**Hand-over after the visit to the regional network company**

They are replacing worn-out units in fenced outdoor substations and want a sealed, oil-filled, three-phase distribution transformer. Nobody should have to touch the oil for 25 years. They take 1,000 a year. It is a mid-priced product, bought by tender, with losses counted.

**Electrical**
- 250 kVA, 10/0.4 kV, 50 Hz, Yyn0; ratio adjustable by ±2 x 2.5% from outside, with the unit dead
- Impedance 4.5% ±10%, to share load with neighbours
- At most 550 W idle and 3,700 W load loss
- 75 kV impulse, 35 kV applied test on the HV side

**Site**
- -25 to 40 °C, rain, natural cooling; oil may rise 60 K, windings 65 K
- It must vent itself safely in a fault, but never on a hot day at full load
- Oil level and temperature readable without opening it

**Fit**
- At most 1,200 long and 800 wide; at most 1,500 high on its rollers, for the cell gate
- At most 1,200 kg with oil, for their lorry crane
- Four holes for M12 anchors on 550 x 550; rollers on the same track, rolling lengthwise or crosswise, and kept on the unit afterwards
- HV connections: M12 studs at 200 pitch. LV: M20 studs at 110 pitch, neutral at the right. Earth: M12
- Bushing seats to EN 50180 (250 A) and EN 50386 (630 A), so that their spares fit

Their repair shops have a crane and spanners, and must be able to take the works out and put them back.

**Our side:** the usual transformer works. We have plate cutting, folding and welding, machining, core cutting, winding, carpentry, painting, drying and oil filling. Regular suppliers do castings, forgings, pressings, mouldings, ceramics, rubber, springs, plating and fasteners.

**Design reasoning**

**What the numbers ask for**

Rated current is 14.4 A on the HV side and 361 A on the LV side. At 4.5% impedance a dead short on the LV terminals draws 361/0.045 = 8 kA. The losses allowed add up to 4,250 W. I aim at 3,500 W, because the tank must shed all of it by natural convection. The third demand is the oil's growth: it has nowhere to go in a sealed tank.

**Core and coils**

I choose 40 LV turns. That is 231 V/40 = 5.77 V a turn, and 1,000 HV turns give the ratio of 25. A five-step core of 157 cm² net then runs at 5.77/(4.44 x 50 x 0.01574) = 1.65 T, which suits grain-oriented steel. The joints are mitred and lapped.

The LV winding is copper foil, 400 x 0.45: 180 mm², or 2.0 A/mm². Wire of that section would need several strands in parallel. The HV winding is 3.15 x 2.24 enamelled wire in nine layers, at 2.2 A/mm² with the wire's corners rounded. Between them lie 11.2 mm of oil duct and barrier, which insulate them and set the impedance. I estimate 4.6%.

Aluminium is cheaper but needs 1.6 times the section for the same loss. If the coils only grow outward, each gains about 23 mm of radius and the unit becomes about 1,230 long. If they only grow upward, it stands about 1,600 high on its rollers. A mix would fit in length and height, but to stay under 1,500 its coils must still gain about 23 x 100/241 = 10 mm of radius. With the same oil round them that adds 20 mm of width, and the fins leave only 5. Each added length of core also eats into an idle-loss margin of only 50 W. I stay with copper.

The yokes are held by resin-glass bands and folded steel clamps, with no bolt through the core. The clamps' cross studs tighten on tubes that slide through both clamps. Disc springs on each tube press the clamps on the core with nearly 5 kN when fitted, and by my estimate still with 3 kN once the pressboard has dried and shrunk. No nut torque can bow a clamp.

**A tank that breathes without air**

A smooth tank at the full 1,200 x 800, with walls 0.9 high, has 3.6 m² of wall and would have to shed nearly 1,000 W/m². I need about a third of that. Radiators on a rigid tank would cool it, but the oil would then need a gas cushion. The height I have to spare, 141 mm, gives 50 litres of gas. At full load on a 40 °C day the oil grows 7 litres and the gas warms 44 K, so the pressure reaches 101 x 357/313 x 50/43 - 101 = 33 kPa. That is workable, but it means a stiffer tank, a gas fill and many more welded joints.

Hollow fins of 1 mm sheet do both jobs. There are 14 on each long side, 195 deep, and 8 on each end, 100 deep. Their faces give 28 x 2 x 0.195 x 0.698 + 16 x 2 x 0.100 x 0.698 = 9.9 m², and the wall between them brings it to about 11.5 m². They swell by an estimated 1.1 litres a kPa. The tank is filled to the brim and sealed at 50 °C. From there its 234 litres of oil grow by 5.6 at full load on a 40 °C day, which costs 5.6/1.1 = 5 kPa. At -25 °C they shrink by 12.3, which pulls 12.3/1.1 = 11 kPa of vacuum.

The relief valve is set 6 kPa above the hot-day pressure; any closer, and it may weep or open in the heat. Its spring presses with 3.5 N on a 20 mm throat, or about 11 kPa.

The price is stress in the folds. For a strip held at both edges it is pL²/2t², against a yield of 235 MPa. Thicker sheet doesn't help: for the same swelling the stress rises with thickness. Depth does help, so the long fins take all the width that the limit leaves, for 12 kg more sheet than at 155 deep. Fins of 155 would swell only 0.37 litres a kPa. Sealed at 40 °C, a dead unit at -25 °C would then pull about 28 kPa of vacuum, and take the folds to 0.028 x 155²/2 = 336 MPa.

At 195 deep they swell about (195/155)⁵ = 3 times as far, and yield at 2 x 235/195² = 0.0124 MPa either way. At their feet 0.75 m of oil takes up 6.5 kPa of that. So the hot tank may press with 12.4 - 6.5 = 5.9 kPa, and the cold one pull with 12.4; sealing at 50 °C gives 5 and 11. That is close for an estimated swelling: below 1.0 litre a kPa the folds yield, so it must be measured on the first tank before release.

**Works that hang from the lid**

The core could stand bolted to the tank floor, but then someone must join the leads through a hatch. I hang core and coils from the cover on four M16 rods. Every lead is joined on the bench, and the repair shop lifts everything out by two lugs. Ribs under the 5 mm cover tie lugs and rods together. Rubber pads under the core's feet take up 2 mm either way, so the cover always lands on its stops. These are 6 mm bars beside an 8 mm gasket, which limit its squeeze to 25%. Thirty M10 bolts close the joint.

361 A through steel would heat the cover, so stainless strips are let in between the LV holes. The HV bushings stand on the given seat, each held by four studs, four cast claws and a ring. Their caps are 200 - 47 = 153 mm apart.

**Changing the ratio without opening the oil**

Bolted links under a hatch would break the seal. I use a rotary switch on a 14 mm shaft, which passes through the cover with two O-rings. Dropping turns at one end of the HV coil would unbalance it against the LV foil and push it endways in a short circuit. So the outer layer is broken in its middle, with three taps on each side. In each phase a sprung copper ring bridges two neighbouring contacts, and each 18° step drops 25 turns, from 1,050 to 950. The knob must be lifted 6 mm before it turns. Its pointed pin drops into countersinks that meet, so it can't rest between two taps.

**Rollers**

On level ground each roller carries 1,070 x 9.81/4 = 2.6 kN, if the unit comes out heavy. It runs in a fork bolted under a skid, and a peg sets the fork lengthwise or crosswise. Afterwards all four hang on a bar under the front fins. The bar's brackets use the two front anchor holes, so anchors there must reach through 5 mm more.

**Making a thousand a year**

Most plate parts are laser cut and folded, which needs no press tools; only the 24,000 small gussets a year in the core clamps are blanked. The fin walls are folded from coil. Flat seals and pressboard are cut on steel-rule dies. The 12,000 bushing studs a year justify cold heading, and the 12,000 claws a permanent mould. The switch's base, rotor and knob are injection moulded, because turning such shapes would cost more. Lead supports are densified wood, sawn and routed, with open notches so that no finished lead is threaded through a hole. Standard fasteners and pins, disc springs, O-rings and the dial thermometer are bought.

**Order of assembly**

Weld, leak test and paint tank and cover. Stack the lower yoke and limbs, band and clamp them, lower the coils on, and lace in the top yoke. Fit bushings and switch to the cover, hang the works from it, join the leads and dry it at 110 °C; the gauge's float and the knob don't bear that heat, and follow. Lower it into the tank, bolt down, fill under vacuum and close with the relief valve at 50 °C. Then screw on the pocket's cap and bond the thermometer into it, with its dial to the front.

**Check against the brief**

- Ratio and taps: met, 1,000/40 = 25, in five positions 2.5% apart.
- Yyn0: not shown yet. HV lines join the coils' starts and LV lines their ends, so the two must be wound in opposite senses. The winding drawings must say so.
- Impedance: to be tested; estimate 4.6%.
- Losses: to be tested; estimates 500 W idle and 3,000 W load.
- Temperature rise: to be tested; estimates 55 K for the oil, 61 K for the windings, reckoned on only 10 m² of the tank's 11.5.
- Impulse and applied tests: to be tested.
- Size: met, 1,090 x 795 over rating plate and rivets, 1,248 high, and 1,359 on rollers.
- Mass: estimate 970 kg, perhaps 1,070. Under 1,200 either way; weigh the first.
- Anchors, track, terminals, earth and bushing seats: met. 14 mm holes on 550 x 550 take anchors or rollers. HV studs are M12 at 200, LV studs M20 at 110 with the neutral at the right, earth bolts M12. The bushing holes are 74 mm (EN 50180) and 45 mm (EN 50386).
- Rollers, both directions and stowed: met by pegs and bar. On uneven ground two may carry the whole unit, 5.2 kN each; forks and skids must be reckoned for that before release.
- Venting: 5 kPa on a hot day at full load, against about 11 at opening; in a fault the same valve lets the gas out. Both to be tested.
- Level: met when new, by a float under a clear dome. But sunlight yellows and embrittles its polysulfone, so it still needs a UV-proof coat or a shade.
- Temperature: nearly met, by a thermometer in the dry pocket, whose 100 mm dial is read from the ground in front. With an empty pocket, someone would have to reach among live terminals to put one in. It needs heat-conducting paste round its stem, which isn't in the model yet. It is bonded into the pocket's cap with silicone, and unscrews with it without opening the oil.
- Works removable: met, with crane and spanners. Refilling under vacuum needs a plant that these shops may not have. To ask the buyer: is there one, or do opened units come to us for filling?
- 25 years sealed, in rain and down to -25 °C: to be tested. This is the weak spot. A dead unit at -25 °C pulls about 11 kPa of vacuum, which nothing limits, and the skin of the folds yields at 12.4. That rests on an estimated swelling, which must be measured before release. A fault's gas, at up to 35 kPa, will bulge the fins for good, and a test must show that the seams hold it. The first tank gets a pressure and cycle test. Ageing needs tests of its own: the NBR seals in hot oil, and the paint on 1 mm sheet in the wet.
- Price: not costed.

design.py (build123d, millimetres) builds the pieces and their assembly, and ends with product, the parts list, where each made piece names the folder of its shop programs. Its other words: bodies: what moves as one, the first standing still; joins: how the copies of a body hold; joints: a tree, each at 0 in the pose drawn; after: joints that move first; holds_by: the pair that keeps a setting, or hand, or load; stops: copies that meet at the end of a range; followers: pushed along until they touch; springs: their two ends; order: each copy with the way it comes from, and how far; show: about six seconds of the product at work; comes_out: pulls right out; yearly: how many are made in a year; spec: the ratings, loads, sizes and flows of such a product; tools: tool points with their payload; harnesses: wires and cables with their ends, holds and runs, cut to length; fills: oil, gas, sand, potting or vacuum in a vessel, not drawn. Part 1 of 5:

FILE: design.py
"""Hermetic oil-filled distribution transformer: 250 kVA, 10/0.4 kV, Y/Yn-0, in a corrugated tank."""

import math

from build123d import *


# ---------------------------------------------------------------- Standard parts, by thread size
HEX_AF = {5: 8, 6: 10, 8: 13, 10: 16, 12: 18, 16: 24, 20: 30}
HEAD_H = {5: 3.5, 6: 4, 8: 5.3, 10: 6.4, 12: 7.5}
NUT_H = {5: 4.7, 6: 5.2, 8: 6.8, 10: 8.4, 12: 10.8, 16: 14.8, 20: 18}
WASHER_D = {5: (5.3, 10), 6: (6.4, 12), 8: (8.4, 16), 10: (10.5, 20), 12: (13, 24), 16: (17, 30), 20: (21, 37)}
WASHER_T = {5: 1, 6: 1.6, 8: 1.6, 10: 2, 12: 2.5, 16: 3, 20: 3}
LOCK_D = {4: (4.1, 7.6), 5: (5.1, 9.2), 6: (6.1, 11.8), 8: (8.1, 14.8), 10: (10.2, 18.1), 12: (12.2, 21.1), 16: (16.2, 27.4), 20: (20.2, 33.6)}
LOCK_T = {4: 0.9, 5: 1.2, 6: 1.6, 8: 2, 10: 2.2, 12: 2.5, 16: 3.5, 20: 4}
LOCK_GRAMS = {5: 0.4, 6: 0.9, 8: 1.6, 10: 2.5, 12: 4, 16: 9.2, 20: 15.6}
LOCKED = {size: WASHER_T[size] + LOCK_T[size] for size in WASHER_T}  # a plain washer under a lock washer
CLEAR = {4: 4.5, 5: 5.5, 6: 6.6, 8: 9, 10: 11, 12: 13, 16: 17.5, 20: 21}
PITCH, FINE_PITCH = {4: 0.7, 5: 0.8, 6: 1, 10: 1.5, 12: 1.75, 16: 2, 20: 2.5}, 1.5
EDGE, DRILL_POINT = 0.5, 0.3  # the chamfer on turned edges; a drill's cone, in diameters
END_EDGE, CAP_EDGE, CORNER_R = 1, 1.5, 3  # chamfers on threads' and pins' ends and on caps; the corners of cut plate
SUNK_HEAD, SCREW_EDGE = 2.24, 0.6  # the head of an ISO 10642 screw, in diameters; the chamfer on a bolt's end
SPLIT_PIN_OPENED_D = 3.6  # diameter over both legs
SPLIT_PIN_OPENED_L = 25  # length from the eye's foot to the end of the short leg
SPLIT_PIN_OPENED_C = 7.1  # width of the eye
SPLIT_PIN_OPENED_B = 8  # height of the eye
SPLIT_PIN_OPENED_A = 4  # the long leg beyond the short one
SPLIT_PIN_OPENED_PIN = 16  # diameter of the pin or bolt that it goes through
SPLIT_PIN_OPENED_OPEN = 60  # angle by which each leg is bent
SPRING_PIN_D = 4  # nominal diameter: that of the drilled hole
SPRING_PIN_L = 24  # length
SPRING_PIN_WALL = 0.8  # wall thickness
SPRING_PIN_CHAMFER = 0.75  # length of the tapered ends
SPRING_PIN_SLOT = 0.48  # slot width, fitted
EXTERNAL_CIRCLIP_T = 1  # ring thickness
EXTERNAL_CIRCLIP_LUG = 3.5  # height of the lugs, across the ring
EXTERNAL_CIRCLIP_B = 2.1  # ring's width opposite the gap
EXTERNAL_CIRCLIP_HOLE = 1.7  # plier holes
EXTERNAL_CIRCLIP_WIDE = 3.4  # width of a lug, along the ring
EXTERNAL_CIRCLIP_GROOVE = 13.4  # groove diameter
EXTERNAL_CIRCLIP_GAP = 3.3  # gap between the lugs, fitted
SLIDING, FIT_UP = 0.2, 0.5  # play in moulded and laser-cut guides; at each end of a bar that is welded in between others
MOULD_R, DIAPHRAGM_T = 1, 2  # inside corners of mouldings; the gate's disc in a bore that is drilled
SEAL_T, SEAL_SET = 2, 1.6  # flat rubber seals, free and squeezed
PAD_T = 2  # pressboard washers and liners

# ---------------------------------------------------------------- Tank
TANK_L, TANK_W = 888, 398  # inside the fin walls
PLATE_T = 4  # trough, end plates, skids, legs, clamps and forks
TRACK = 550  # roller or anchor holes, both ways
SKID_L, SKID_W, SKID_H, SKID_HOLE = 660, 120, 50, 14
SKID_SLOT, SKID_SLOT_Y, SKID_SLOT_Z = (26, 16), 88, 14  # for lashing straps
TROUGH_L, TROUGH_H = TANK_L - 2 * PLATE_T, 125
TROUGH_FLOOR_W, TROUGH_KNEE = 268, 98
FLOOR_Z = SKID_H + PLATE_T
LEG_W, LEG_D, LEG_H = 76, 52, 116  # one at each end
# The tank is sealed brim-full of oil at 50 C. Its fins swell an estimated 1.1 litres a kPa, and so take the 5.6 litres of rated load on a 40 C day at 5 kPa.
# At -25 C the oil has shrunk by 12.3 litres, which pulls 11 kPa of vacuum.
# The skin of the long fins' folds yields at 12.4 kPa either way; at their feet the oil's head takes up 6.5 of that when hot.
WALL_Z, WALL_H, WALL_T = 150, 754, 1
OUT_X, OUT_Y = TANK_L / 2 + WALL_T, TANK_W / 2 + WALL_T
FIN_GAP, FIN_RIM, FIN_TIP_R, FIN_ROOT_R = 7, 28, 3, 2.5
FIN_PINCH, FIN_PINCH_L, FIN_PINCH_R = 1, 20, 1.5  # each side is pressed in toward the end's weld, but not until the two meet
FIN_W, FIN_H = FIN_GAP + 2 * WALL_T, WALL_H - 2 * FIN_RIM
LONG_FINS, LONG_PITCH, LONG_DEPTH = 14, 60, 195
END_FINS, END_PITCH, END_DEPTH = 8, 45, 100
FIN_ROD_D, FIN_ROD_OVER = 6, 12
LONG_ROD_L = (LONG_FINS - 1) * LONG_PITCH + 2 * FIN_ROD_OVER
END_ROD_L = (END_FINS - 1) * END_PITCH + 2 * FIN_ROD_OVER
RIM_Z, RIM_W, RIM_LEG, RIM_T = 927, 40, 50, 4  # its leg backs the wall down to the fins' ends
BRACE_Z, BRACE_T, LONG_BRACE_W, END_BRACE_W = 162, 6, 50, 30  # flat bars that hold the trough's lip against the fins' pull
LONG_BRACE_L, END_BRACE_L = TROUGH_L - 2 * FIT_UP, TANK_W - 2 * (PLATE_T + LONG_BRACE_W + FIT_UP)
STOP_BAR = 6  # square bar, welded on the oil's side, that limits the gasket's squeeze to 25 %
GASKET_T, GASKET_W, GASKET_R = 8, 25, 2  # 50 Shore A; it spreads 4 each way, up to the bars
LOOP_D, LOOP_R, LOOP_LEG, LOOP_FOOT, LOOP_TILT, LOOP_Z = 10, 21, 22, 22, 35, 908
EARTH_TAB_L, EARTH_TAB_W, EARTH_TAB_T, EARTH_TAB_R = 44, 40, 8, 10  # stainless, so that its bare faces stay bright; 8 kA for 1 s warm it by 115 K
EARTH_REACH, EARTH_Y, EARTH_Z = 25, 115, 64
LOCATOR_D, LOCATOR_H, LOCATOR_POINT = 20, 20, 5
CARRIER_W, CARRIER_H, CARRIER_T = 150, 115, 2
RATING_X, RATING_Z, RATING_T, RATING_MARGIN = LONG_PITCH / 2, 816, 1, 2
RIVET_D, RIVET_HOLE, RIVET_PITCH = 3, 3.1, (136, 101)

# ---------------------------------------------------------------- Cover
COVER_L, COVER_W, COVER_T, COVER_R = 970, 480, 5, 5
COVER_Z = RIM_Z + STOP_BAR + COVER_T  # its top face
SKIRT_OUT, SKIRT_H, SKIRT_SHORT = 15, 32, 55
BOLT_X, BOLT_Y, BOLTS_LONG, BOLTS_END = 467.5, 222.5, 11, 6
BOLT_ROW = [-BOLT_X + k * 2 * BOLT_X / (BOLTS_LONG - 1) for k in range(BOLTS_LONG)]
BOLT_COLUMN = [-BOLT_Y + k * 2 * BOLT_Y / (BOLTS_END - 1) for k in range(1, BOLTS_END - 1)]
BOLT_SPOTS = [(x, y) for y in (-BOLT_Y, BOLT_Y) for x in BOLT_ROW] + [(x, y) for x in (-BOLT_X, BOLT_X) for y in BOLT_COLUMN]
UPWARD_SPOTS = [(s * BOLT_ROW[k], -s * BOLT_Y) for s in (1, -1) for k in (3, 7, 9)]  # nut on top, for seals and a terminal hood
COVER_GRIP = COVER_T + STOP_BAR + RIM_T
LUG_X, LUG_W, LUG_H, LUG_T, LUG_R = 415, 74, 88, 10, 16
LUG_SLOT_W, LUG_SLOT_H, LUG_SLOT_Z = 34, 52, 45
INSERT_W = 5  # non-magnetic strips between the LV holes, welded in and ground flush
RIB_H, RIB_T, RIB_SNIPE = 40, 6, 30  # under the cover, from each lug to its hangers and to a cross rib
CROSS_RIB_X, CROSS_RIB_L, SPINE_Y = 255, 360, -75  # they hold the cover flat up to the relief pressure
SPINE_L = 2 * CROSS_RIB_X - RIB_T  # it is stitch welded, clear of the lead beams
COVER_EARTH_X, COVER_EARTH_Z = 300, -24  # second earth terminal, on the rear skirt
BOND_SPOT, BOND_W, BOND_T, BOND_REACH = (-BOLT_X, -BOLT_Y), 25, 2, 21  # tinned link between cover and rim: 8 kA for 1 s
BOND_PAD_W, BOND_PAD_T = 28, 2  # its seats are stainless pads, welded on all round
BOND_GRIP = COVER_GRIP + 2 * BOND_PAD_T
BOND_LINE = [(-BOND_W / 2, BOND_T / 2), (BOND_REACH, BOND_T / 2), (BOND_REACH, -BOND_GRIP - BOND_T / 2), (-BOND_W / 2, -BOND_GRIP - BOND_T / 2)]

# ---------------------------------------------------------------- Bushings; heights from the porcelain's seat
FOOT_SEAL_T, SEAT = 4, 3.2  # foot gaskets, free and squeezed
HV_PITCH, HV_Y, HV_HEIGHT = 200, 135, 310
HV_HOLE, HV_STUD_CIRCLE, HV_STUD_D, HV_STUD_L = 74, 123, 10, 60  # seat of a 12 to 36 kV, 250 A bushing, EN 50180
STUD_FOOT_D, STUD_FOOT_H, STUD_R = 15, 3, 0.8
STUD_PLAIN_L, STUD_BLANK_D, STUD_THREAD_Z = 20, 9, 23  # above the plain shank the thread is rolled up from a thinner blank
HV_TAIL_R, HV_TAIL_L, HV_BORE_R, HV_BORE_TOP, HV_NECK_BORE_R = 35, 63, 16, 205, 7.5
HV_FLANGE_R, HV_FLANGE_H, HV_FOOT_R, HV_BODY_R = 50, 15, 38, 36
HV_GASKET_D, HV_STOP_D = 85, (90, 107)  # at 20 % squeeze the flange lands on a laminate ring, which the studs centre round the gasket
HV_SHED_R, HV_SHED_Z, HV_HEAD_R, HV_TOP = 69, (80, 187), 20.5, 236  # heights of the sheds' drip edges
SHED_DROOP, SHED_LIP, SHED_RISE, SHED_FILLET, DRIP_R = 3, 7, 20, 4, 2.5
HV_NECK_R, HV_HEAD_H, HV_NECK_FILLET, HV_BODY_FILLET, HV_TAIL_FILLET, GLAZED_R = 27.5, 8, 22, 10, 6, 2
HV_CAP_R, HV_CAP_SKIRT, HV_CAP_H, HV_CAP_NECK_R, HV_CAP_NECK_Z = 23.5, 7, 17, 15, 11
HV_CAP_FILLETS, HV_CAP_PLAY = (7, 3, 2), 0.7  # shoulder, neck and top; round the porcelain's head
HV_SEAL_D, HV_SEAL_H, HV_SEAL_EDGE, HV_CONE_D = 22, 6.5, 2, 25  # the cap's cone presses the seal on both stem and porcelain
HV_COLLAR_D, HV_COLLAR_H, HV_KEY_FLATS, HV_KEY_PLAY, HV_KEY_H = 28, 18, 22, 1.5, 12  # its flats lie in a recess of the porcelain
HV_STEM_D, HV_STEM_BELOW, HV_STEM_EDGE, HV_THREADS = 12, 98, 1.2, (40, 62)
TAG_Z, TAG_D, TAG_L, TAG_W, TAG_T = -78.5, 24, 30, 10, 1.5  # the line lead's tag; its underside, from the cover's top
HV_SLEEVE_Z = -65  # the foot of a paper tube, glued on below the collar and clear of the lead's upper nut
HV_COLLAR_Z, HV_KEY_Z = HV_BORE_TOP - PAD_T - HV_COLLAR_H, HV_BORE_TOP - HV_KEY_H
RING_R, RING_BORE_R, RING_LOBE_R, RING_BLEND_R, RING_T = 68, HV_FLANGE_R + 1.5, 13, 10, 10
CLAW_TOP_R, CLAW_TIP_R, CLAW_H, CLAW_DRAFT = 13, 8, 18, 0.5
# The ring's nuts are tightened crosswise to 10 N m, or 5 kN: 55 MPa in a claw's nose, which bears three times that torque.
CLAW_NOSE, CLAW_NOSE_T, CLAW_NOSE_WS = 19, 13, (25, 18)  # its width at the top and on the flange
CLAW_CORE_R, CLAW_HOLE = (3.3, 4.2), 10.5  # cored, then drilled close so that the claw can't cock on its stud
LV_PITCH, LV_Y, LV_HEIGHT = 110, -140, 182
LV_HOLE = 45  # seat of a 1 kV 630 A bushing, EN 50386
LV_FOOT_R, LV_FOOT_H, LV_WAIST_R, LV_SHED_R, LV_SHED_Z, LV_HEAD_R, LV_TOP = 33, 12, 25, 34, 42, 20, 62
LV_FOOT_STEP, LV_SHED_LIP, LV_SHED_DROOP = 3, 4, 1
LV_SPIGOT_R, LV_SPIGOT_L, LV_BORE_R = 21.5, 35, 11
LV_CUP_R, LV_CUP_H, LV_CUP_FLOOR, LV_CUP_FILLET = 32, 40, 10, 5
LV_KEY_D, LV_KEY_FLATS, LV_KEY_PLAY, LV_KEY_H, LV_COLLAR_D, LV_COLLAR_T = 27, 24, 1, 10, 42, 6
LV_SEAT_D, LV_SEAT_T, LV_CAP_D, LV_CAP_H, LV_CAP_BORE, LV_CAP_EDGE = 38, 5, 33, 26, 20.5, 2
LV_SEAL_D, LV_SEAL_H, LV_SEAL_EDGE, LV_CONE_D = 26, 4.5, 1.2, 31  # the cap's cone presses the seal on both stem and seat washer
LV_STEM_D, LV_STEM_BELOW, LV_STEM_EDGE, LV_THREADS = 20, 90, 1.6, (33, 96)
LV_TAB_Z = -COVER_T - 2 * PAD_T - LV_CUP_H - LV_COLLAR_T  # the collar's underside, from the cover's top
SEAL_GRIP = 0.4  # a stem seal's bore is so much smaller than its stem, and its foot gives as much
SOLDER_GAP = 0.1
HV_XS = [(k - 1) * HV_PITCH for k in range(3)]
LV_XS = [(k - 1.5) * LV_PITCH for k in range(4)]  # c, b, a, neutral

# ---------------------------------------------------------------- Core and clamps
PACKETS = [(145, 45), (130, 78), (110, 105), (85, 126), (55, 141)]  # strip width, depth over that step
CORE_W, CORE_D, LAMINATION_T = PACKETS[0][0], PACKETS[-1][1], 0.3
MITRE_LAP, BOOK_T = 5, 5 * LAMINATION_T  # from book to book the mitres are set off to one side and to the other, and so lap by 10
LIMB_PITCH, WINDOW_H = 280, 440
LIMB_XS = [(k - 1) * LIMB_PITCH for k in range(3)]
LIMB_L = WINDOW_H + CORE_W  # between the yokes' axes
FOOT_L, FOOT_W, FOOT_SUNK, WOOD_T = 250, 80, 1, 20
# The hangers are set to the tank's measured depth, and rubber pads in the feet take up 2 either way, so that the cover always lands on its stops.
FOOT_PAD_D, FOOT_PAD_T, FOOT_PAD_SET, FOOT_PAD_Y = 45, 12, 9.5, 50  # 50 Shore A; free, and under the active part's weight
FOOT_GAP, FOOT_POCKET_D = 4, 52
FOOT_Z, FOOT_POCKET_H = FLOOR_Z + FOOT_GAP, FOOT_PAD_SET - FOOT_GAP
CORE_Z = FOOT_Z + WOOD_T
CORE_TOP = CORE_Z + WINDOW_H + 2 * CORE_W
CORE_MID = (CORE_Z + CORE_TOP) / 2
LOWER_CLAMP_L, UPPER_CLAMP_L, CLAMP_H, CLAMP_FLANGE, CLAMP_GAUGE = 800, 866, 125, 45, 25.5
CLAMP_Y = CORE_D / 2 + PAD_T
ROD_Y = CLAMP_Y + CLAMP_GAUGE
FOOT_HOLES = [(0, LOCATOR_D + 1, 32), *[(y, CLEAR[10], SUNK_HEAD * 10 + 2 * FOOT_SUNK) for y in (-ROD_Y, ROD_Y)]]  # y, diameter, countersink
CROSS_STUD_X, CROSS_STUD_PITCH, CROSS_STUD_L = 372, 64, 205
# The cross studs tighten on tubes that slide through both clamps. Disc springs on each tube then press the clamps on the core with 3 kN,
# which is 0.4 MPa on a corner's mitres; they follow the liners as these dry, and no torque on the nuts can bow the clamps.
SPACER_D, SPACER_WALL, SPACER_HOLE, SPACER_PROUD = 20, 3.5, 20.5, 8
SPACER_L = 2 * (CLAMP_Y + PLATE_T) + SPACER_PROUD
DISC_D, DISC_T, DISC_FREE, DISCS = (20.4, 40), 2.25, 3.15, 3  # DIN 2093 A 40, in series
DISC_H = SPACER_PROUD / DISCS  # as fitted
WIDE_WASHER_D, WIDE_WASHER_T = (13, 37), 3  # ISO 7093, M12
BAND_W, BAND_T, BAND_XS = 20, 1.5, (-185, -95, 95, 185)  # resin-glass tape beside each joint; 3 kN in each presses a yoke with 0.25 MPa
LINER_L, LINER_NOTCH_W, LINER_NOTCH_H = 700, BAND_W + 4, 104
TIE_X, TIE_L, TIE_FREE = LIMB_PITCH / 2, 545, CORE_TOP - CORE_Z - 2 * CLAMP_H
PAPER_TUBE_D, TIE_SLEEVE_L = (12.2, 18.2), TIE_FREE - 4  # short, so that the clamps press the coils and not the sleeves
HANGER_X, HANGER_L, HANGER_BOSS_D, HANGER_BOSS_H, HANGER_THREAD_L, HANGER_IN = 405, 140, 32, 42, 24, 20  # a pair stands abreast of each lug
HANGER_RIB_L, LUG_RIB_L = 2 * ROD_Y - HANGER_BOSS_D, HANGER_X - CROSS_RIB_X - RIB_T
GUSSET_W, GUSSET_H, GUSSET_CROP, GUSSET_OFF = 38, 55, 6, 24  # in the clamps, each side of a tie rod or hanger
HANGER_GUSSET_XS = (344, HANGER_X + GUSSET_OFF)  # the inner one stands clear of the cross studs' springs
SLING_HOLE_D = 24  # between the cross studs, to lift the core before the cover is on
STRAP_X, STRAP_W, STRAP_T, STRAP_IN, STRAP_BOW = 275, 20, LAMINATION_T, 50, 8
STRAP_RISE_Y, STRAP_DOWN_Y = -35, -40.5 * LAMINATION_T  # it bows over the sheets' edges, and is tucked in between two of them
STRAP_LINE = [(-ROD_Y - STRAP_W / 2, STRAP_T / 2), (STRAP_RISE_Y, STRAP_T / 2), (STRAP_RISE_Y, STRAP_BOW), (STRAP_DOWN_Y, STRAP_BOW), (STRAP_DOWN_Y, -STRAP_IN)]
STEP_STRIP_L = 2 * (LIMB_PITCH - MITRE_LAP) + PACKETS[-1][0]

# ---------------------------------------------------------------- Coils, from the limb outward
# Radii are those in the windows. At front and rear the turns rise over a cooling duct in each coil, and in front over the LV bars too.
COIL_H, LV_COIL_H, HV_COIL_H = 420, 400, 390
COIL_Z = CORE_MID - COIL_H / 2
LV_RING_H, HV_RING_H = (COIL_H - LV_COIL_H) / 2, (COIL_H - HV_COIL_H) / 2
STRIP_T, STRIP_W, STRIP_STEP = 4, 6, 15  # a taut turn sags 0.6 between two strips; those inside and outside the barrier stand in line
STRIP_FAN = 45  # a cooling duct has strips so far to each side of its middle
BAR_STRIP_ANGLES = [(10.5, 18), (8.5, 19), (8, 13.5), (7, 15)]  # by duct, to each side of the front: two strips flank the corner of the LV bars
DUCT = STRIP_T + 0.1  # the turns bear on the strips' corners
DUCT_EDGE, DUCT_TAIL = 43, 37  # from the windows' middle to where a cooling duct has its full depth, and to its end
SLEEVE_R = (77, 78)  # 1 clear of the limb's corners
HV_VOLTS, HV_AMPS, LV_VOLTS, LV_AMPS, HERTZ = 10_000, 14.4, 400, 361, 50
LV_TURNS, LV_FOIL_T, LV_PAPER_T = 40, 0.45, 0.075  # 5.77 V a turn, which is 1.65 T in the core; the ducts give an impedance of 4.6 %
HV_TURNS, HV_LAYERS, HV_INNER_LAYERS, TAP_TURNS = 1050, 9, 4, 25  # 1000 in circuit at the middle tap
HV_WIRE, HV_TURN_PITCH, HV_BUILD = (3.15, 2.24), 3.27, 24  # flat enamelled wire, 117 turns a layer, with 0.34 of paper between layers
LV_COIL_R = (SLEEVE_R[1], SLEEVE_R[1] + LV_TURNS * (LV_FOIL_T + LV_PAPER_T))
BARRIER_R = (LV_COIL_R[1] + DUCT, LV_COIL_R[1] + DUCT + 3)
HV_COIL_R = (BARRIER_R[1] + DUCT, BARRIER_R[1] + DUCT + HV_BUILD)
DUCT_RS = (sum(LV_COIL_R) / 2, HV_COIL_R[0] + HV_BUILD * HV_INNER_LAYERS / HV_LAYERS)  # where the LV and the HV cooling duct are laid in
HV_OUT_R = HV_COIL_R[1] + 2 * DUCT  # at the rear
# The HV winding starts at the top of its bore, and ends at the foot of its outer layer. That layer is broken in its middle, and has all six taps.
LINE_ANGLE, LINE_NOTCH_W, TAP_BREAK = 90 + STRIP_STEP / 2, 10, 12
TAP_ZS = sorted((CORE_MID + side * (TAP_BREAK / 2 + k * TAP_TURNS * HV_TURN_PITCH) for side in (-1, 1) for k in range(3)), reverse=True)
BLOCK_L, BLOCK_W, BLOCK_H, BLOCK_R, BLOCK_ANGLE = 66, 30, (TIE_FREE - COIL_H) / 2, 111, 60
BOARD_W, BOARD_T, YOKE_SHIELD_L, WEDGE_W, WEDGE_T = 170, 3, LIMB_PITCH - CORE_W - 2, 30, 5
BOARD_H = WINDOW_H - 2 * (BAND_T + PAD_T)
SCREEN_R, SCREEN_ARC, SCREEN_STRIP_ANGLES = HV_COIL_R[1] + DUCT, 60, (-17, 0, 17)  # between the outer coils and the tank's ends

# ---------------------------------------------------------------- Bars and leads
BAR_W, BAR_T = 40, 4
START_IN_Y = -LV_COIL_R[0] - BAR_T / 2  # the start bar lies on the sleeve, under the first turn
FINISH_IN_Y = -LV_COIL_R[1] - DUCT - 1.5 * BAR_T  # the finish bar lies on the last turn
START_KNEE_Z, START_OUT_Y, NEUTRAL_Z = COIL_Z + COIL_H + 18, -128, 774
FINISH_KNEE_Z, FINISH_OUT_Y, LINK_Z = COIL_Z + COIL_H + 7, -164, 714
LINK_Y, LINK_CORNER_R = FINISH_OUT_Y - BAR_T, 8
NEUTRAL_KNEE_X, NEUTRAL_LAP_X, NEUTRAL_LAP_Y = 196, 228, START_OUT_Y - 2 * BAR_T
NEUTRAL_LINE = [(LV_XS[3] - BAR_W / 2, LINK_Y), (NEUTRAL_KNEE_X, LINK_Y), (NEUTRAL_KNEE_X, NEUTRAL_LAP_Y), (NEUTRAL_LAP_X + BAR_W / 2, NEUTRAL_LAP_Y)]
FLEX_TOP, FLEX_FOIL_T = COVER_Z + LV_TAB_Z - BAR_T / 2, 0.2  # a pack of foils joins each link to its stem; its bow gives 3 either way at 40 N
FLEX_BOW_Y, FLEX_BOW_ZS, FLEX_BEND_R = -184, (854, 840), 10
FLEX_LINE = [(LV_Y + BAR_W / 2, FLEX_TOP), (FLEX_BOW_Y, FLEX_TOP), *zip((FLEX_BOW_Y, FINISH_OUT_Y), FLEX_BOW_ZS), (FINISH_OUT_Y, NEUTRAL_Z - BAR_W / 2)]
CLEAT_IN_Y, CLEAT_BOLT_X = 78, 235
LV_CLEAT_L, KEEPER_T, KEEPER_SCREW_XS = 510, 10, [(k - 2) * LV_PITCH for k in range(5)]
# The HV leads are laid into open notches, packed with a turn of crepe paper, and shut in by keepers.
HV_CLEAT_L, HV_CLEAT_OUT_Y, HV_KEEPER_SCREW_XS = 590, 164, HV_XS  # its screws stand 60 clear of the leads
TAP_SEAT_XS, TAP_SEAT_D, LINE_SEAT_D, LINE_SEAT_OFF, LEAD_SEAT_EDGE = (-120, 100, 270), 16, 8, 60, 1.5
LINE_SEAT_XS = [x - LINE_SEAT_OFF for x in HV_XS]
HV_CLEAT_SEATS = [(x, TAP_SEAT_D) for x in TAP_SEAT_XS] + [(x, LINE_SEAT_D) for x in LINE_SEAT_XS]
LEAD_Y, LINE_Y = HV_CLEAT_OUT_Y - TAP_SEAT_D / 2, HV_CLEAT_OUT_Y - LINE_SEAT_D / 2
BEAM_XS, BEAM_W, BEAM_SEAT_Z = (-35, CLEAT_BOLT_X), 44, 852  # they hang on the cover's spine rib, each side of the switch
BEAM_EDGE_Y, BEAM_TOP = SPINE_Y + RIB_T / 2 + BEAM_W, COVER_Z - COVER_T - BEAM_SEAT_Z
CLEAT_BOLT_XS = (-CLEAT_BOLT_X, *BEAM_XS)
STAR_CLEAT_X, STAR_CLEAT_IN_Y, STAR_Y = 100, 86, 154
LEAD_KEEPER_L, LEAD_KEEPER_XS, SHORT_PILOT_L = 64, (-20, 20), 23
NOTCH_W, NOTCH_R, KEEPER_HEAD_D, PILOT_D, PILOT_L = BAR_W + 7, 3.5, 8, 3, 28
SHIELD_L = 420

# ---------------------------------------------------------------- Tap switch; heights from the cover's top
TAP_X, TAP_Y, TAP_STEP, TAP_POSITIONS = 100, 15, 18, 5
TAP_SWING = TAP_STEP * (TAP_POSITIONS - 1) / 2
TAP_BOSS_D, TAP_BOSS_H = 40, 16
TAP_FLANGE_D, TAP_FLANGE_T, TAP_SPIGOT_D, TAP_BOSS_BELOW = 66, 8, 24.8, 21  # the flange lies under the cover
TAP_BORE, SHAFT_D, SHAFT_Z, SHAFT_THREAD_L = 14, 13.95, (-40, 54), 12
O_RING_CORD, O_RING_SEAT_D, O_RING_SEAT_H = 2.5, 18, 3.2
DIAL_D, DIAL_T = 90, 3
DIAL_BORE, DIAL_SCREW_R, DIAL_THREAD_L, INDEX_R, INDEX_PIN_D, INDEX_HOLE = 14.3, 15, 9, 28.5, 5, 5.5
INDEX_MOUTH, INDEX_TIP_D = 8.9, 0.4  # the holes' countersinks meet, and leave the pointed pin no land between two taps
TICK_R, TICK_L, TICK_W, TICK_DEPTH, TICK_PITCH = 39, 8, 0.2, 0.3, 1.2
TAP_ANGLES = [-90 - TAP_SWING + k * TAP_STEP for k in range(TAP_POSITIONS)]
DIAL_TOP = TAP_BOSS_H + DIAL_T
KNOB_Z, KNOB_H, KNOB_R, KNOB_WALL, KNOB_CROWN_R, KNOB_LIFT = 21, 49, 26, 2.8, 8, 6
KNOB_FLUTES, KNOB_GRIP, KNOB_FLUTE_R, KNOB_FLUTE_AT = 7, 120, (4.5, 7), 31  # on each side
KNOB_SLOT_W, KNOB_SLOT_DRAFT = 4.5, 0.6
KNOB_HUB_R, KNOB_TAPER, KNOB_EAR_R, KNOB_POINTER = 10, 1, 5, 4
INDEX_PIN_L, INDEX_KNURL_L, STOP_PIN_L, KNOB_PIN_HOLE = 25, 10, 30, 4.9
KNOB_WELL_R, KNOB_WELL_Z, KNOB_PIN_Z, KNOB_PIN_SEAT, KNOB_EAR_H = 12.5, SHAFT_Z[1] - KNOB_LIFT, 34, 18, 22
RETAINER_D, RETAINER_SPIGOT_D, RETAINER_H, RETAINER_T, RETAINER_MOUTH = 24.5, 18, 15, 3, SUNK_HEAD * 6
KNOB_SPRING = {"wire": 1.5, "outer": 22, "active_coils": 3, "free_length": 28, "fitted_length": KNOB_LIFT + RETAINER_H - RETAINER_T}
BASE_TOP_R, BASE_MOUTH_R, BASE_RIM_R, BASE_H, BASE_WALL, BASE_BORE = 38, 46, 66, 43, 4, 25
BASE_Z, BASE_SCREW_R, BASE_SCREW_D, BASE_LEAN = -COVER_T - TAP_FLANGE_T, 26, 6, 0.7
CONTACT_R, CONTACT_D, CONTACT_L, CONTACT_STUD_L = 56, 10, 24, 12
CONTACT_THREAD_D, CONTACT_THREAD_L, CONTACT_HOLE, LUG_PALM = 5, 9, 5.1, 1
CONTACT_Z = BASE_Z - BASE_H
PHASE_ANGLES = (210, 90, 330)  # the middles of the three groups of contacts
HUB_R, ROTOR_R, ROTOR_T, ROTOR_Z, ROTOR_PIN_Z, END_PLAY = 11, 47, 3, -74, -30, 0.3
POST_RS, POST_BORES, POST_T, POST_W, POST_DRAFT = (23, 43), (4.1, 7.2), 4, 11, 0.6  # they guide a plunger at its tail and close behind its nose
SPRING_SEAT_R = POST_RS[0] + POST_T / 2
ROTOR_H, ROTOR_WAIST = -TAP_BOSS_BELOW - END_PLAY - ROTOR_Z, SHAFT_Z[0] - ROTOR_Z  # the hub's top, and the lower end of its bore
BRIDGE_D, BRIDGE_WALL, BRIDGE_H, BRIDGE_GROOVE = 36, 2, 12, 0.6  # the contact rings
HALF_STEP = math.radians(TAP_STEP / 2)
BRIDGE_R = CONTACT_R * math.cos(HALF_STEP) - math.sqrt(((BRIDGE_D + CONTACT_D) / 2) ** 2 - (CONTACT_R * math.sin(HALF_STEP)) ** 2)
PLUNGER_D, PLUNGER_L, PLUNGER_HEAD_D, PLUNGER_HEAD_T, PLUNGER_TRAVEL = 3.9, 30, 7, 10.5, 2
PLUNGER_NOSE_D, PLUNGER_NOSE_L, PLUNGER_CROWN, PLUNGER_STEP = 4.8, 1.2, 0.3, 0.5
PLUNGER_TIP_R = BRIDGE_R + BRIDGE_D / 2 - BRIDGE_WALL + BRIDGE_GROOVE
CONTACT_SPRING = {"wire": 0.8, "outer": 7, "active_coils": 9, "free_length": 21.5, "fitted_length": PLUNGER_TIP_R - PLUNGER_HEAD_T - SPRING_SEAT_R}  # 12 N

# ---------------------------------------------------------------- Oil fittings; heights from the face that each stands on
PORT_D, PORT_SEAL_BORE, PORT_SEAL_D = 30, 32, 38  # M30 x 1.5 for gauge and filler
WELD_GAP, RUNOUT_W, PASSAGE_D = 0.2, 4, 4  # round a welded spigot; the recess under an inside thread; holes for oil and gas
GAUGE_X, GAUGE_HOLE, GAUGE_BOSS_D, GAUGE_BOSS_H, GAUGE_BELOW, GAUGE_FLOOR = 345, 30, 38, 32, 7, 14
DOME_D, DOME_H, DOME_WALL, DOME_AF, DOME_FLANGE, DOME_SKIRT, DOME_THREAD_L = 29, 47, 3, 43, 2.5, 5, 12
DOME_RECESS_D, DOME_DRAFT, DOME_ROOT_R = 39.4, 0.4, 0.8
LEVEL_MARK_ZS, LEVEL_MARK_W = (8, 20), 0.8  # rings round the dome: least and full
MARKER_D, MARKER_H, MARKER_Z, MARKER_EDGE = 20, 20, 34, 2
FLOAT_D, FLOAT_H, FLOAT_SHOULDER, FLOAT_ROD_D, FLOAT_ROD_IN, MARKER_THREAD_L = 46, 22, 4, 4, 12, 8
FLOAT_TOP_D, FLOAT_FILLET, FLOAT_GUIDE_D, GAUGE_PASSAGE_R = 10, 4, 4.3, 10
FLOAT_FALL = MARKER_Z - GAUGE_FLOOR  # the marker has sunk out of sight before the oil bares the tap switch's contacts
FLOAT_ROD_L = MARKER_THREAD_L + MARKER_Z + GAUGE_BELOW + FLOAT_ROD_IN
FILLER_X, FILLER_Y, FILLER_HOLE, FILLER_D, FILLER_H = -370, 110, 36, 43, 26
FILLER_THREAD_Z, FILLER_SEAT_D = (8, 22.5), 39  # the valve comes down on the neck's rim, which limits the seal's squeeze
RELIEF_AF, RELIEF_HEAD_H, RELIEF_BELOW = 41, 8, 14
RELIEF_COLLAR_D, RELIEF_COLLAR_H, RELIEF_PITCH, RELIEF_ROOM_D, RELIEF_EDGE = 34, 7, 1, 29, 0.7
RELIEF_THROAT_D, RELIEF_GUIDE_D, RELIEF_GUIDE_L, RELIEF_PASSAGE_R, RELIEF_PASSAGES, RELIEF_LIFT = 20, 8, 10, 7.75, 6, 3
RELIEF_SEAT, RELIEF_VENT_Z, RELIEF_VENT_L = 4, 4.5, 7.5  # the vents reach below the seat, so no rain stands on it
RELIEF_SEAL_D, RELIEF_SEAL_SET = 22, 1.9  # 40 Shore A, and narrow enough for the spring to squeeze it
RELIEF_CAP_D, RELIEF_CAP_H, RELIEF_CAP_IN = 40, 15, 12.5
POPPET_D, POPPET_T, POPPET_THREAD_D, POPPET_THREAD_L = 25, 3, 6, 10
RELIEF_SPRING = {"wire": 0.7, "outer": 10.4, "active_coils": 11, "free_length": 37, "fitted_length": 20}  # 3.5 N: opens at 11 kPa, and fully at 13
POPPET_SHOULDER = -RELIEF_BELOW - RELIEF_SPRING["fitted_length"]
POCKET_X, POCKET_D, POCKET_H, POCKET_THREAD_D, POCKET_THREAD_L = -340, 26, 40, 24, 16
POCKET_HOLE, POCKET_BELOW, POCKET_BORE, POCKET_FLOOR, POCKET_CAP_THREAD_L = 20, 100, 14, 8, 17
POCKET_CAP_D, POCKET_CAP_H, CAP_CROWN = 30, 24, 3
POCKET_CAP_BORE, THERMOMETER_STEM_D, THERMOMETER_STEM_L, THERMOMETER_NECK_D = 10.2, 10, 138, 18  # the stem ends 2 above the pocket's floor
THERMOMETER_D, THERMOMETER_T, THERMOMETER_RIM, THERMOMETER_Z = 100, 24, 2, 60  # the dial's middle stands so far above the cap
DRAIN_Y, DRAIN_Z, DRAIN_HOLE, DRAIN_BORE = 95, 76, 24, 10  # on the right end
DRAIN_NECK_D, DRAIN_NECK_L, DRAIN_SEAT, DRAIN_SHOULDER, DRAIN_L, DRAIN_THREAD_D = 32, 26, 22, 30, 46, 36
DRAIN_CAP_D, DRAIN_CAP_L, DRAIN_CAP_AF, DRAIN_CAP_HEAD, DRAIN_CAP_ROOM_D = 44, 35, 46, 15, 29
DRAIN_CAP_THREAD_L = DRAIN_L - DRAIN_SHOULDER + SEAL_SET - RUNOUT_W  # its mouth meets the shoulder when its seal is squeezed
PLUG_D, PLUG_NOSE_D, PLUG_THREAD_L, PLUG_AF, PLUG_HEAD_H = 20, 16, 14, 24, 8
PLUG_NOSE_L = DRAIN_L - DRAIN_SEAT - SEAL_SET - PLUG_THREAD_L  # its head meets the body's end when its seal is squeezed
PLUG_BORE, PLUG_FLOOR, PLUG_PORT_Z = 8, 2, 5

# ---------------------------------------------------------------- Rollers, stowed
ROLLER_D, ROLLER_W, ROLLER_RIM, ROLLER_WEB, ROLLER_HUB_D, ROLLER_HUB_L = 130, 40, 10, 14, 38, 56
ROLLER_CROWN, ROLLER_DRAFT, ROLLER_FILLET, ROLLER_PITCH, ROLLER_Z = 0.5, 2, 4, 100, 95
ROLLER_XS = [(k - 1.5) * ROLLER_PITCH for k in range(4)]
AXLE_D, AXLE_L, AXLE_HOLE, SPLIT_PIN_D = 16, 86, 16.2, 4
FORK_W, FORK_H, FORK_L, FORK_AXLE = 66, 80, 122, 92
SPLIT_PIN_X, SPLIT_PIN_TILT = (FORK_W + SPLIT_PIN_D) / 2, -40
PEG_D, PEG_L, PEG_R = 6, 10, 32  # sets a fork lengthwise or crosswise under its skid
STOW_Y, STOW_L = -200, 596
BRACKET_W, BRACKET_H, BRACKET_L, BRACKET_T = 46, 64, 95, 5

UP = (Align.CENTER, Align.CENTER, Align.MIN)
DOWN = (Align.CENTER, Align.CENTER, Align.MAX)
FLIP, TO_FRONT, TO_REAR, TO_RIGHT = Rot(X=180), Rot(X=90), Rot(X=-90), Rot(Y=90)  # where a piece's z points


# ================================================================ Sketches that several pieces use
def outline(points, plane=Plane.XZ):
    """A closed outline through (u, v) or (u, v, corner radius)."""
    with BuildSketch(plane) as sketch:
        with BuildLine():
            Polyline(*[point[:2] for point in points], close=True)
        make_face()
        for u, v, radius in [point for point in points if len(point) == 3]:
            fillet(sketch.vertices().sort_by_distance((u, v))[0], radius)
    return sketch.sketch


def bent(line, thickness, plane, inside=None):
    """The section of sheet that follows a middle line; its inside radii are one thickness, or as given."""
    points, inside = [Vector(point) for point in line], inside or thickness
    ways = [(b - a).normalized() for a, b in zip(points, points[1:])]
    left, right = [], []
    for point, before, after in zip(points, ways[:1] + ways, ways + ways[-1:]):
        shift = Vector(0, 0, 1).cross(before + after) * (thickness / 2 / (1 + before.dot(after)))
        turn = before.cross(after).Z
        for side, sign in ((left, 1), (right, -1)):
            corner = point + shift * sign
            radius = [inside if turn * sign > 0 else inside + thickness] if abs(turn) > 1e-6 else []
            side.append((corner.X, corner.Y, *radius))
    return outline(left + right[::-1], plane)


def channel(width, depth, plane):
    """A bent channel's section: its back lies on v = 0, and its legs point to +v."""
    u, v = (width - PLATE_T) / 2, PLATE_T / 2
    return bent([(-u, depth), (-u, v), (u, v), (u, depth)], PLATE_T, plane)


def keyed(diameter, flats, play=0.0):
    """A round with two flats, which keeps a bushing's stem from turning in its porcelain."""
    with BuildSketch() as sketch:
        Circle((diameter + play) / 2)
        Rectangle(flats + play, 2 * diameter, mode=Mode.INTERSECT)
    return sketch.sketch


def tube(bore, outside, height):
    """A washer, ring or tube that stands on z = 0."""
    with BuildPart() as part:
        with BuildSketch():
            Circle(outside / 2)
            Circle(bore / 2, mode=Mode.SUBTRACT)
        extrude(amount=height)
    return part.part


def rod(diameter, length, edge=0.0):
    """A round bar that stands on z = 0."""
    with BuildPart() as part:
        Cylinder(diameter / 2, length, align=UP)
        if edge:
            chamfer(part.edges().filter_by(GeomType.CIRCLE), edge)
    return part.part


def turned(points):
    """A body of revolution about z, through (r, z) or (r, z, corner radius)."""
    with BuildPart() as part:
        revolve(outline(points), Axis.Z)
    return part.part


def outer_runout(diameter, pitch, z):
    """The groove, two pitches wide from z upward, in which an outside thread ends."""
    return Pos(Z=z) * tube(diameter - 1.6 * pitch, diameter + 1, 2 * pitch)


def inner_runout(diameter, width, z):
    """The recess, from z upward, in which an inside thread ends."""
    return Pos(Z=z) * rod(diameter + 0.5, width)


def drilled_hole(diameter, depth):
    """A blind hole that ends in the drill's point. Its mouth lies on z = 0."""
    return turned([(0, 0), (diameter / 2, 0), (diameter / 2, -depth), (0, -depth - DRILL_POINT * diameter)])


def tapped_hole(size, depth):
    """A blind thread with the core hole under it. Its mouth lies on z = 0."""
    core, floor = size - PITCH[size], -depth - 2 * PITCH[size]
    return turned([(0, 0), (size / 2, 0), (size / 2, -depth), (core / 2, -depth), (core / 2, floor), (0, floor - DRILL_POINT * core)])


def rim_at(part, diameter, z):
    """The round edge of that diameter at that height."""
    return part.edges().filter_by(GeomType.CIRCLE).filter_by(lambda edge: abs(2 * edge.radius - diameter) + abs(edge.arc_center.Z - z) < 1e-4)


def hexagon(flats, height, z=0.0):
    """A hexagon with its corners chamfered at both faces."""
    inner, outer = flats / 2, 0.6 * flats
    edge = (outer - inner) * math.tan(math.radians(35))
    with BuildPart() as part:
        with BuildSketch(Plane.XY.offset(z)):
            RegularPolygon(inner, 6, major_radius=False)
        extrude(amount=height)
        top = z + height
        add(turned([(0, z), (inner - 0.1, z), (outer, z + edge), (outer, top - edge), (inner - 0.1, top), (0, top)]), mode=Mode.INTERSECT)
    return part.part


# ================================================================ Tank
def make_skid():
    with BuildPart() as skid:
        extrude(channel(SKID_W, SKID_H, Plane((0, 0, SKID_H), x_dir=(1, 0, 0), z_dir=(0, 1, 0))), SKID_L / 2, both=True)
        for side in (-1, 1):
            with Locations((0, side * TRACK / 2, SKID_H)):
                Hole(SKID_HOLE / 2)
                with Locations((-PEG_R, 0), (0, side * PEG_R)):
                    Hole(CLEAR[PEG_D] / 2)
        with BuildSketch(Plane.YZ):
            with Locations((-SKID_SLOT_Y, SKID_SLOT_Z), (SKID_SLOT_Y, SKID_SLOT_Z)):
                RectangleRounded(*SKID_SLOT, CORNER_R)
        extrude(amount=SKID_W, both=True, mode=Mode.SUBTRACT)
    return skid.part


def make_trough():
    lip = (TANK_W - PLATE_T) / 2
    half = [(TROUGH_FLOOR_W / 2, PLATE_T / 2), (lip, TROUGH_KNEE), (lip, TROUGH_H)]
    with BuildPart() as trough:
        extrude(bent([(-y, z) for y, z in reversed(half)] + half, PLATE_T, Plane.YZ), TROUGH_L / 2, both=True)
    return trough.part


def make_end_plate():
    with BuildPart() as plate:
        Box(PLATE_T, TANK_W, TROUGH_H, align=UP)
    return plate.part


def make_drain_end_plate():
    with BuildPart() as plate:
        Box(PLATE_T, TANK_W, TROUGH_H, align=UP)
        with Locations(Plane.YZ * Pos(DRAIN_Y, DRAIN_Z - SKID_H)):
            Hole(DRAIN_HOLE / 2)
    return plate.part


def make_end_leg():
    with BuildPart() as leg:
        extrude(channel(LEG_W, LEG_D, Plane.XY), LEG_H, dir=(0, 0, 1))
    return leg.part


def brace(length, width):
    """A flat bar whose welded edge lies on y = 0."""
    with BuildPart() as bar:
        Box(length, width, BRACE_T, align=(Align.CENTER, Align.MAX, Align.CENTER))
    return bar.part


def make_long_brace():
    return brace(LONG_BRACE_L, LONG_BRACE_W)


def make_end_brace():
    return brace(END_BRACE_L, END_BRACE_W)


def fin(depth, inset):
    """A fin with its root blends and pinched ends; set in by the sheet's thickness, it is the room inside."""
    foot, tip, end, toe = WALL_T - inset, depth + WALL_T - inset, FIN_H / 2 - inset, FIN_W / 2 + 2 * FIN_ROOT_R
    full, pinched = (FIN_W / 2, FIN_TIP_R), (FIN_W / 2 - FIN_PINCH, FIN_PINCH_R)
    with BuildPart() as body:
        for z, (side, radius) in ((-end, pinched), (FIN_PINCH_L - FIN_H / 2, full), (FIN_H / 2 - FIN_PINCH_L, full), (end, pinched)):
            half = [(toe, -inset), (toe, foot), (side - inset, foot, FIN_ROOT_R + inset), (side - inset, tip, radius - inset)]
            add(outline([*half, *[(-x, *rest) for x, *rest in reversed(half)]], Plane.XY.offset(z)))
        loft(ruled=True)
    return body.part


def fin_wall(length, count, pitch, depth):
    """A corrugated wall with hollow fins toward +y."""
    outside, inside = fin(depth, 0), fin(depth, WALL_T)
    with BuildPart() as wall:
        with Locations((0, 0, WALL_H / 2)):
            Box(length, WALL_T, WALL_H, align=(Align.CENTER, Align.MIN, Align.CENTER))
            with GridLocations(pitch, 0, count, 1):
                add(outside)
                add(inside, mode=Mode.SUBTRACT)
    return wall.part


def make_long_fin_wall():
    return fin_wall(2 * OUT_X, LONG_FINS, LONG_PITCH, LONG_DEPTH)


def make_end_fin_wall():
    return fin_wall(TANK_W, END_FINS, END_PITCH, END_DEPTH)


def make_long_fin_rod():
    return rod(FIN_ROD_D, LONG_ROD_L)


def make_end_fin_rod():
    return rod(FIN_ROD_D, END_ROD_L)


def rim_angle(half, gauge, holes):
    """A mitred angle with its heel on the x axis, its flange toward +y and its leg downward."""
    section = [(0, 0), (RIM_W, 0), (RIM_W, -RIM_T), (RIM_T, -RIM_T), (RIM_T, -RIM_LEG), (0, -RIM_LEG)]
    mitred = [(-half, 0), (half, 0), (half + RIM_W, RIM_W), (-half - RIM_W, RIM_W)]
    with BuildPart() as angle:
        extrude(outline(section, Plane.YZ), half + RIM_W, both=True)
        extrude(outline(mitred, Plane.XY), RIM_LEG, both=True, mode=Mode.INTERSECT)
        with Locations(*[(x, gauge) for x in holes]):
            Hole(CLEAR[10] / 2)
    return angle.part


def make_long_rim():
    return rim_angle(OUT_X, BOLT_Y - OUT_Y, BOLT_ROW)


def make_end_rim():
    return rim_angle(OUT_Y, BOLT_X - OUT_X, [-BOLT_Y, *BOLT_COLUMN, BOLT_Y])


def make_long_gasket_stop():
    with BuildPart() as bar:
        Box(2 * (OUT_X + STOP_BAR), STOP_BAR, STOP_BAR, align=UP)
    return bar.part


def make_end_gasket_stop():
    with BuildPart() as bar:
        Box(2 * OUT_Y, STOP_BAR, STOP_BAR, align=UP)
    return bar.part


def make_lashing_loop():
    """A U whose feet splay, so that they lie along the two faces of a corner."""
    splay = math.atan(math.cos(math.radians(LOOP_TILT)))
    toe_x, toe_y = -LOOP_FOOT * math.cos(splay), LOOP_R + LOOP_FOOT * math.sin(splay)
    with BuildPart() as loop:
        with BuildLine() as path:
            FilletPolyline((toe_x, -toe_y), (0, -LOOP_R), (LOOP_LEG, -LOOP_R), radius=LOOP_R)
            CenterArc((LOOP_LEG, 0), LOOP_R, -90, 180)
            FilletPolyline((LOOP_LEG, LOOP_R), (0, LOOP_R), (toe_x, toe_y), radius=LOOP_R)
        with BuildSketch(Plane(path.wire() @ 0, z_dir=path.wire() % 0)):
            Circle(LOOP_D / 2)
        sweep(path=path.wire())
    return loop.part


def make_earth_tab():
    with BuildPart() as tab:
        Box(EARTH_TAB_L, EARTH_TAB_W, EARTH_TAB_T, align=(Align.MAX, Align.CENTER, Align.MIN))
        fillet(tab.edges().filter_by(Axis.Z).group_by(Axis.X)[0], EARTH_TAB_R)
        with Locations((-EARTH_REACH, 0)):
            Hole(CLEAR[12] / 2)
    return tab.part


def make_locator():
    with BuildPart() as pin:
        Cylinder(LOCATOR_D / 2, LOCATOR_H, align=UP)
        chamfer(pin.edges().sort_by(Axis.Z)[-1], LOCATOR_POINT)
    return pin.part


def riveted_plate(width, height, thickness):
    with BuildPart() as plate:
        with BuildSketch():
            RectangleRounded(width, height, CORNER_R)
            with GridLocations(*RIVET_PITCH, 2, 2):
                Circle(RIVET_HOLE / 2, mode=Mode.SUBTRACT)
        extrude(amount=thickness)
    return plate.part


def make_plate_carrier():
    return riveted_plate(CARRIER_W, CARRIER_H, CARRIER_T)

def make_rating_plate():
    return riveted_plate(CARRIER_W - 2 * RATING_MARGIN, CARRIER_H - 2 * RATING_MARGIN, RATING_T)


def make_drain_body():
    spigot, neck, flange, thread = (DRAIN_HOLE - WELD_GAP) / 2, DRAIN_NECK_D / 2, DRAIN_CAP_D / 2, DRAIN_THREAD_D / 2
    with BuildPart() as body:
        revolve(outline([
            (0, -PLATE_T), (spigot, -PLATE_T), (spigot, 0), (neck, 0), (neck, DRAIN_NECK_L), (flange, DRAIN_NECK_L),
            (flange, DRAIN_SHOULDER), (thread, DRAIN_SHOULDER), (thread, DRAIN_L), (0, DRAIN_L),
        ]), Axis.Z)
        with Locations((0, 0, DRAIN_L)):
            CounterBoreHole(DRAIN_BORE / 2, PLUG_D / 2, DRAIN_L - DRAIN_SEAT)
        add([outer_runout(DRAIN_THREAD_D, FINE_PITCH, DRAIN_SHOULDER), inner_runout(PLUG_D, RUNOUT_W, DRAIN_SEAT)], mode=Mode.SUBTRACT)
        chamfer(rim_at(body, DRAIN_THREAD_D, DRAIN_L), END_EDGE)
        chamfer(rim_at(body, PLUG_D, DRAIN_L) + rim_at(body, 2 * spigot, -PLATE_T) + rim_at(body, DRAIN_CAP_D, DRAIN_NECK_L), EDGE)
    return body.part


def make_drain_plug():
    """Two turns lift its nose off the seat; the oil leaves by the cross hole and the bore."""
    head = PLUG_NOSE_L + PLUG_THREAD_L
    with BuildPart() as plug:
        Cylinder(PLUG_NOSE_D / 2, PLUG_NOSE_L, align=UP)
        with Locations((0, 0, PLUG_NOSE_L)):
            Cylinder(PLUG_D / 2, PLUG_THREAD_L, align=UP)
        chamfer(rim_at(plug, PLUG_D, PLUG_NOSE_L), END_EDGE)
        add(outer_runout(PLUG_D, FINE_PITCH, head - 2 * FINE_PITCH), mode=Mode.SUBTRACT)
        add(hexagon(PLUG_AF, PLUG_HEAD_H, head))
        with Locations((0, 0, PLUG_FLOOR)):
            Cylinder(PLUG_BORE / 2, head + PLUG_HEAD_H, align=UP, mode=Mode.SUBTRACT)
        with Locations(Plane.XZ * Pos(0, PLUG_PORT_Z)):
            Hole(PASSAGE_D / 2)
    return plug.part


def make_drain_seal():
    return rod(PLUG_NOSE_D, SEAL_T)


def make_drain_cap():
    """It covers the plug, and seals a second time on the body's end. Its mouth lies on z = 0."""
    skirt = DRAIN_CAP_L - DRAIN_CAP_HEAD
    with BuildPart() as cap:
        Cylinder(DRAIN_CAP_D / 2, skirt, align=UP)
        add(hexagon(DRAIN_CAP_AF, DRAIN_CAP_HEAD, skirt))
        Cylinder(DRAIN_CAP_ROOM_D / 2, DRAIN_CAP_L - CAP_CROWN, align=UP, mode=Mode.SUBTRACT)
        Cylinder(DRAIN_THREAD_D / 2, DRAIN_CAP_THREAD_L, align=UP, mode=Mode.SUBTRACT)
        add(inner_runout(DRAIN_THREAD_D, RUNOUT_W, DRAIN_CAP_THREAD_L), mode=Mode.SUBTRACT)
        chamfer(rim_at(cap, DRAIN_THREAD_D, 0) + rim_at(cap, DRAIN_CAP_D, 0), EDGE)
    return cap.part


def make_drain_cap_seal():
    return tube(DRAIN_CAP_ROOM_D, DRAIN_THREAD_D - FINE_PITCH, SEAL_T)
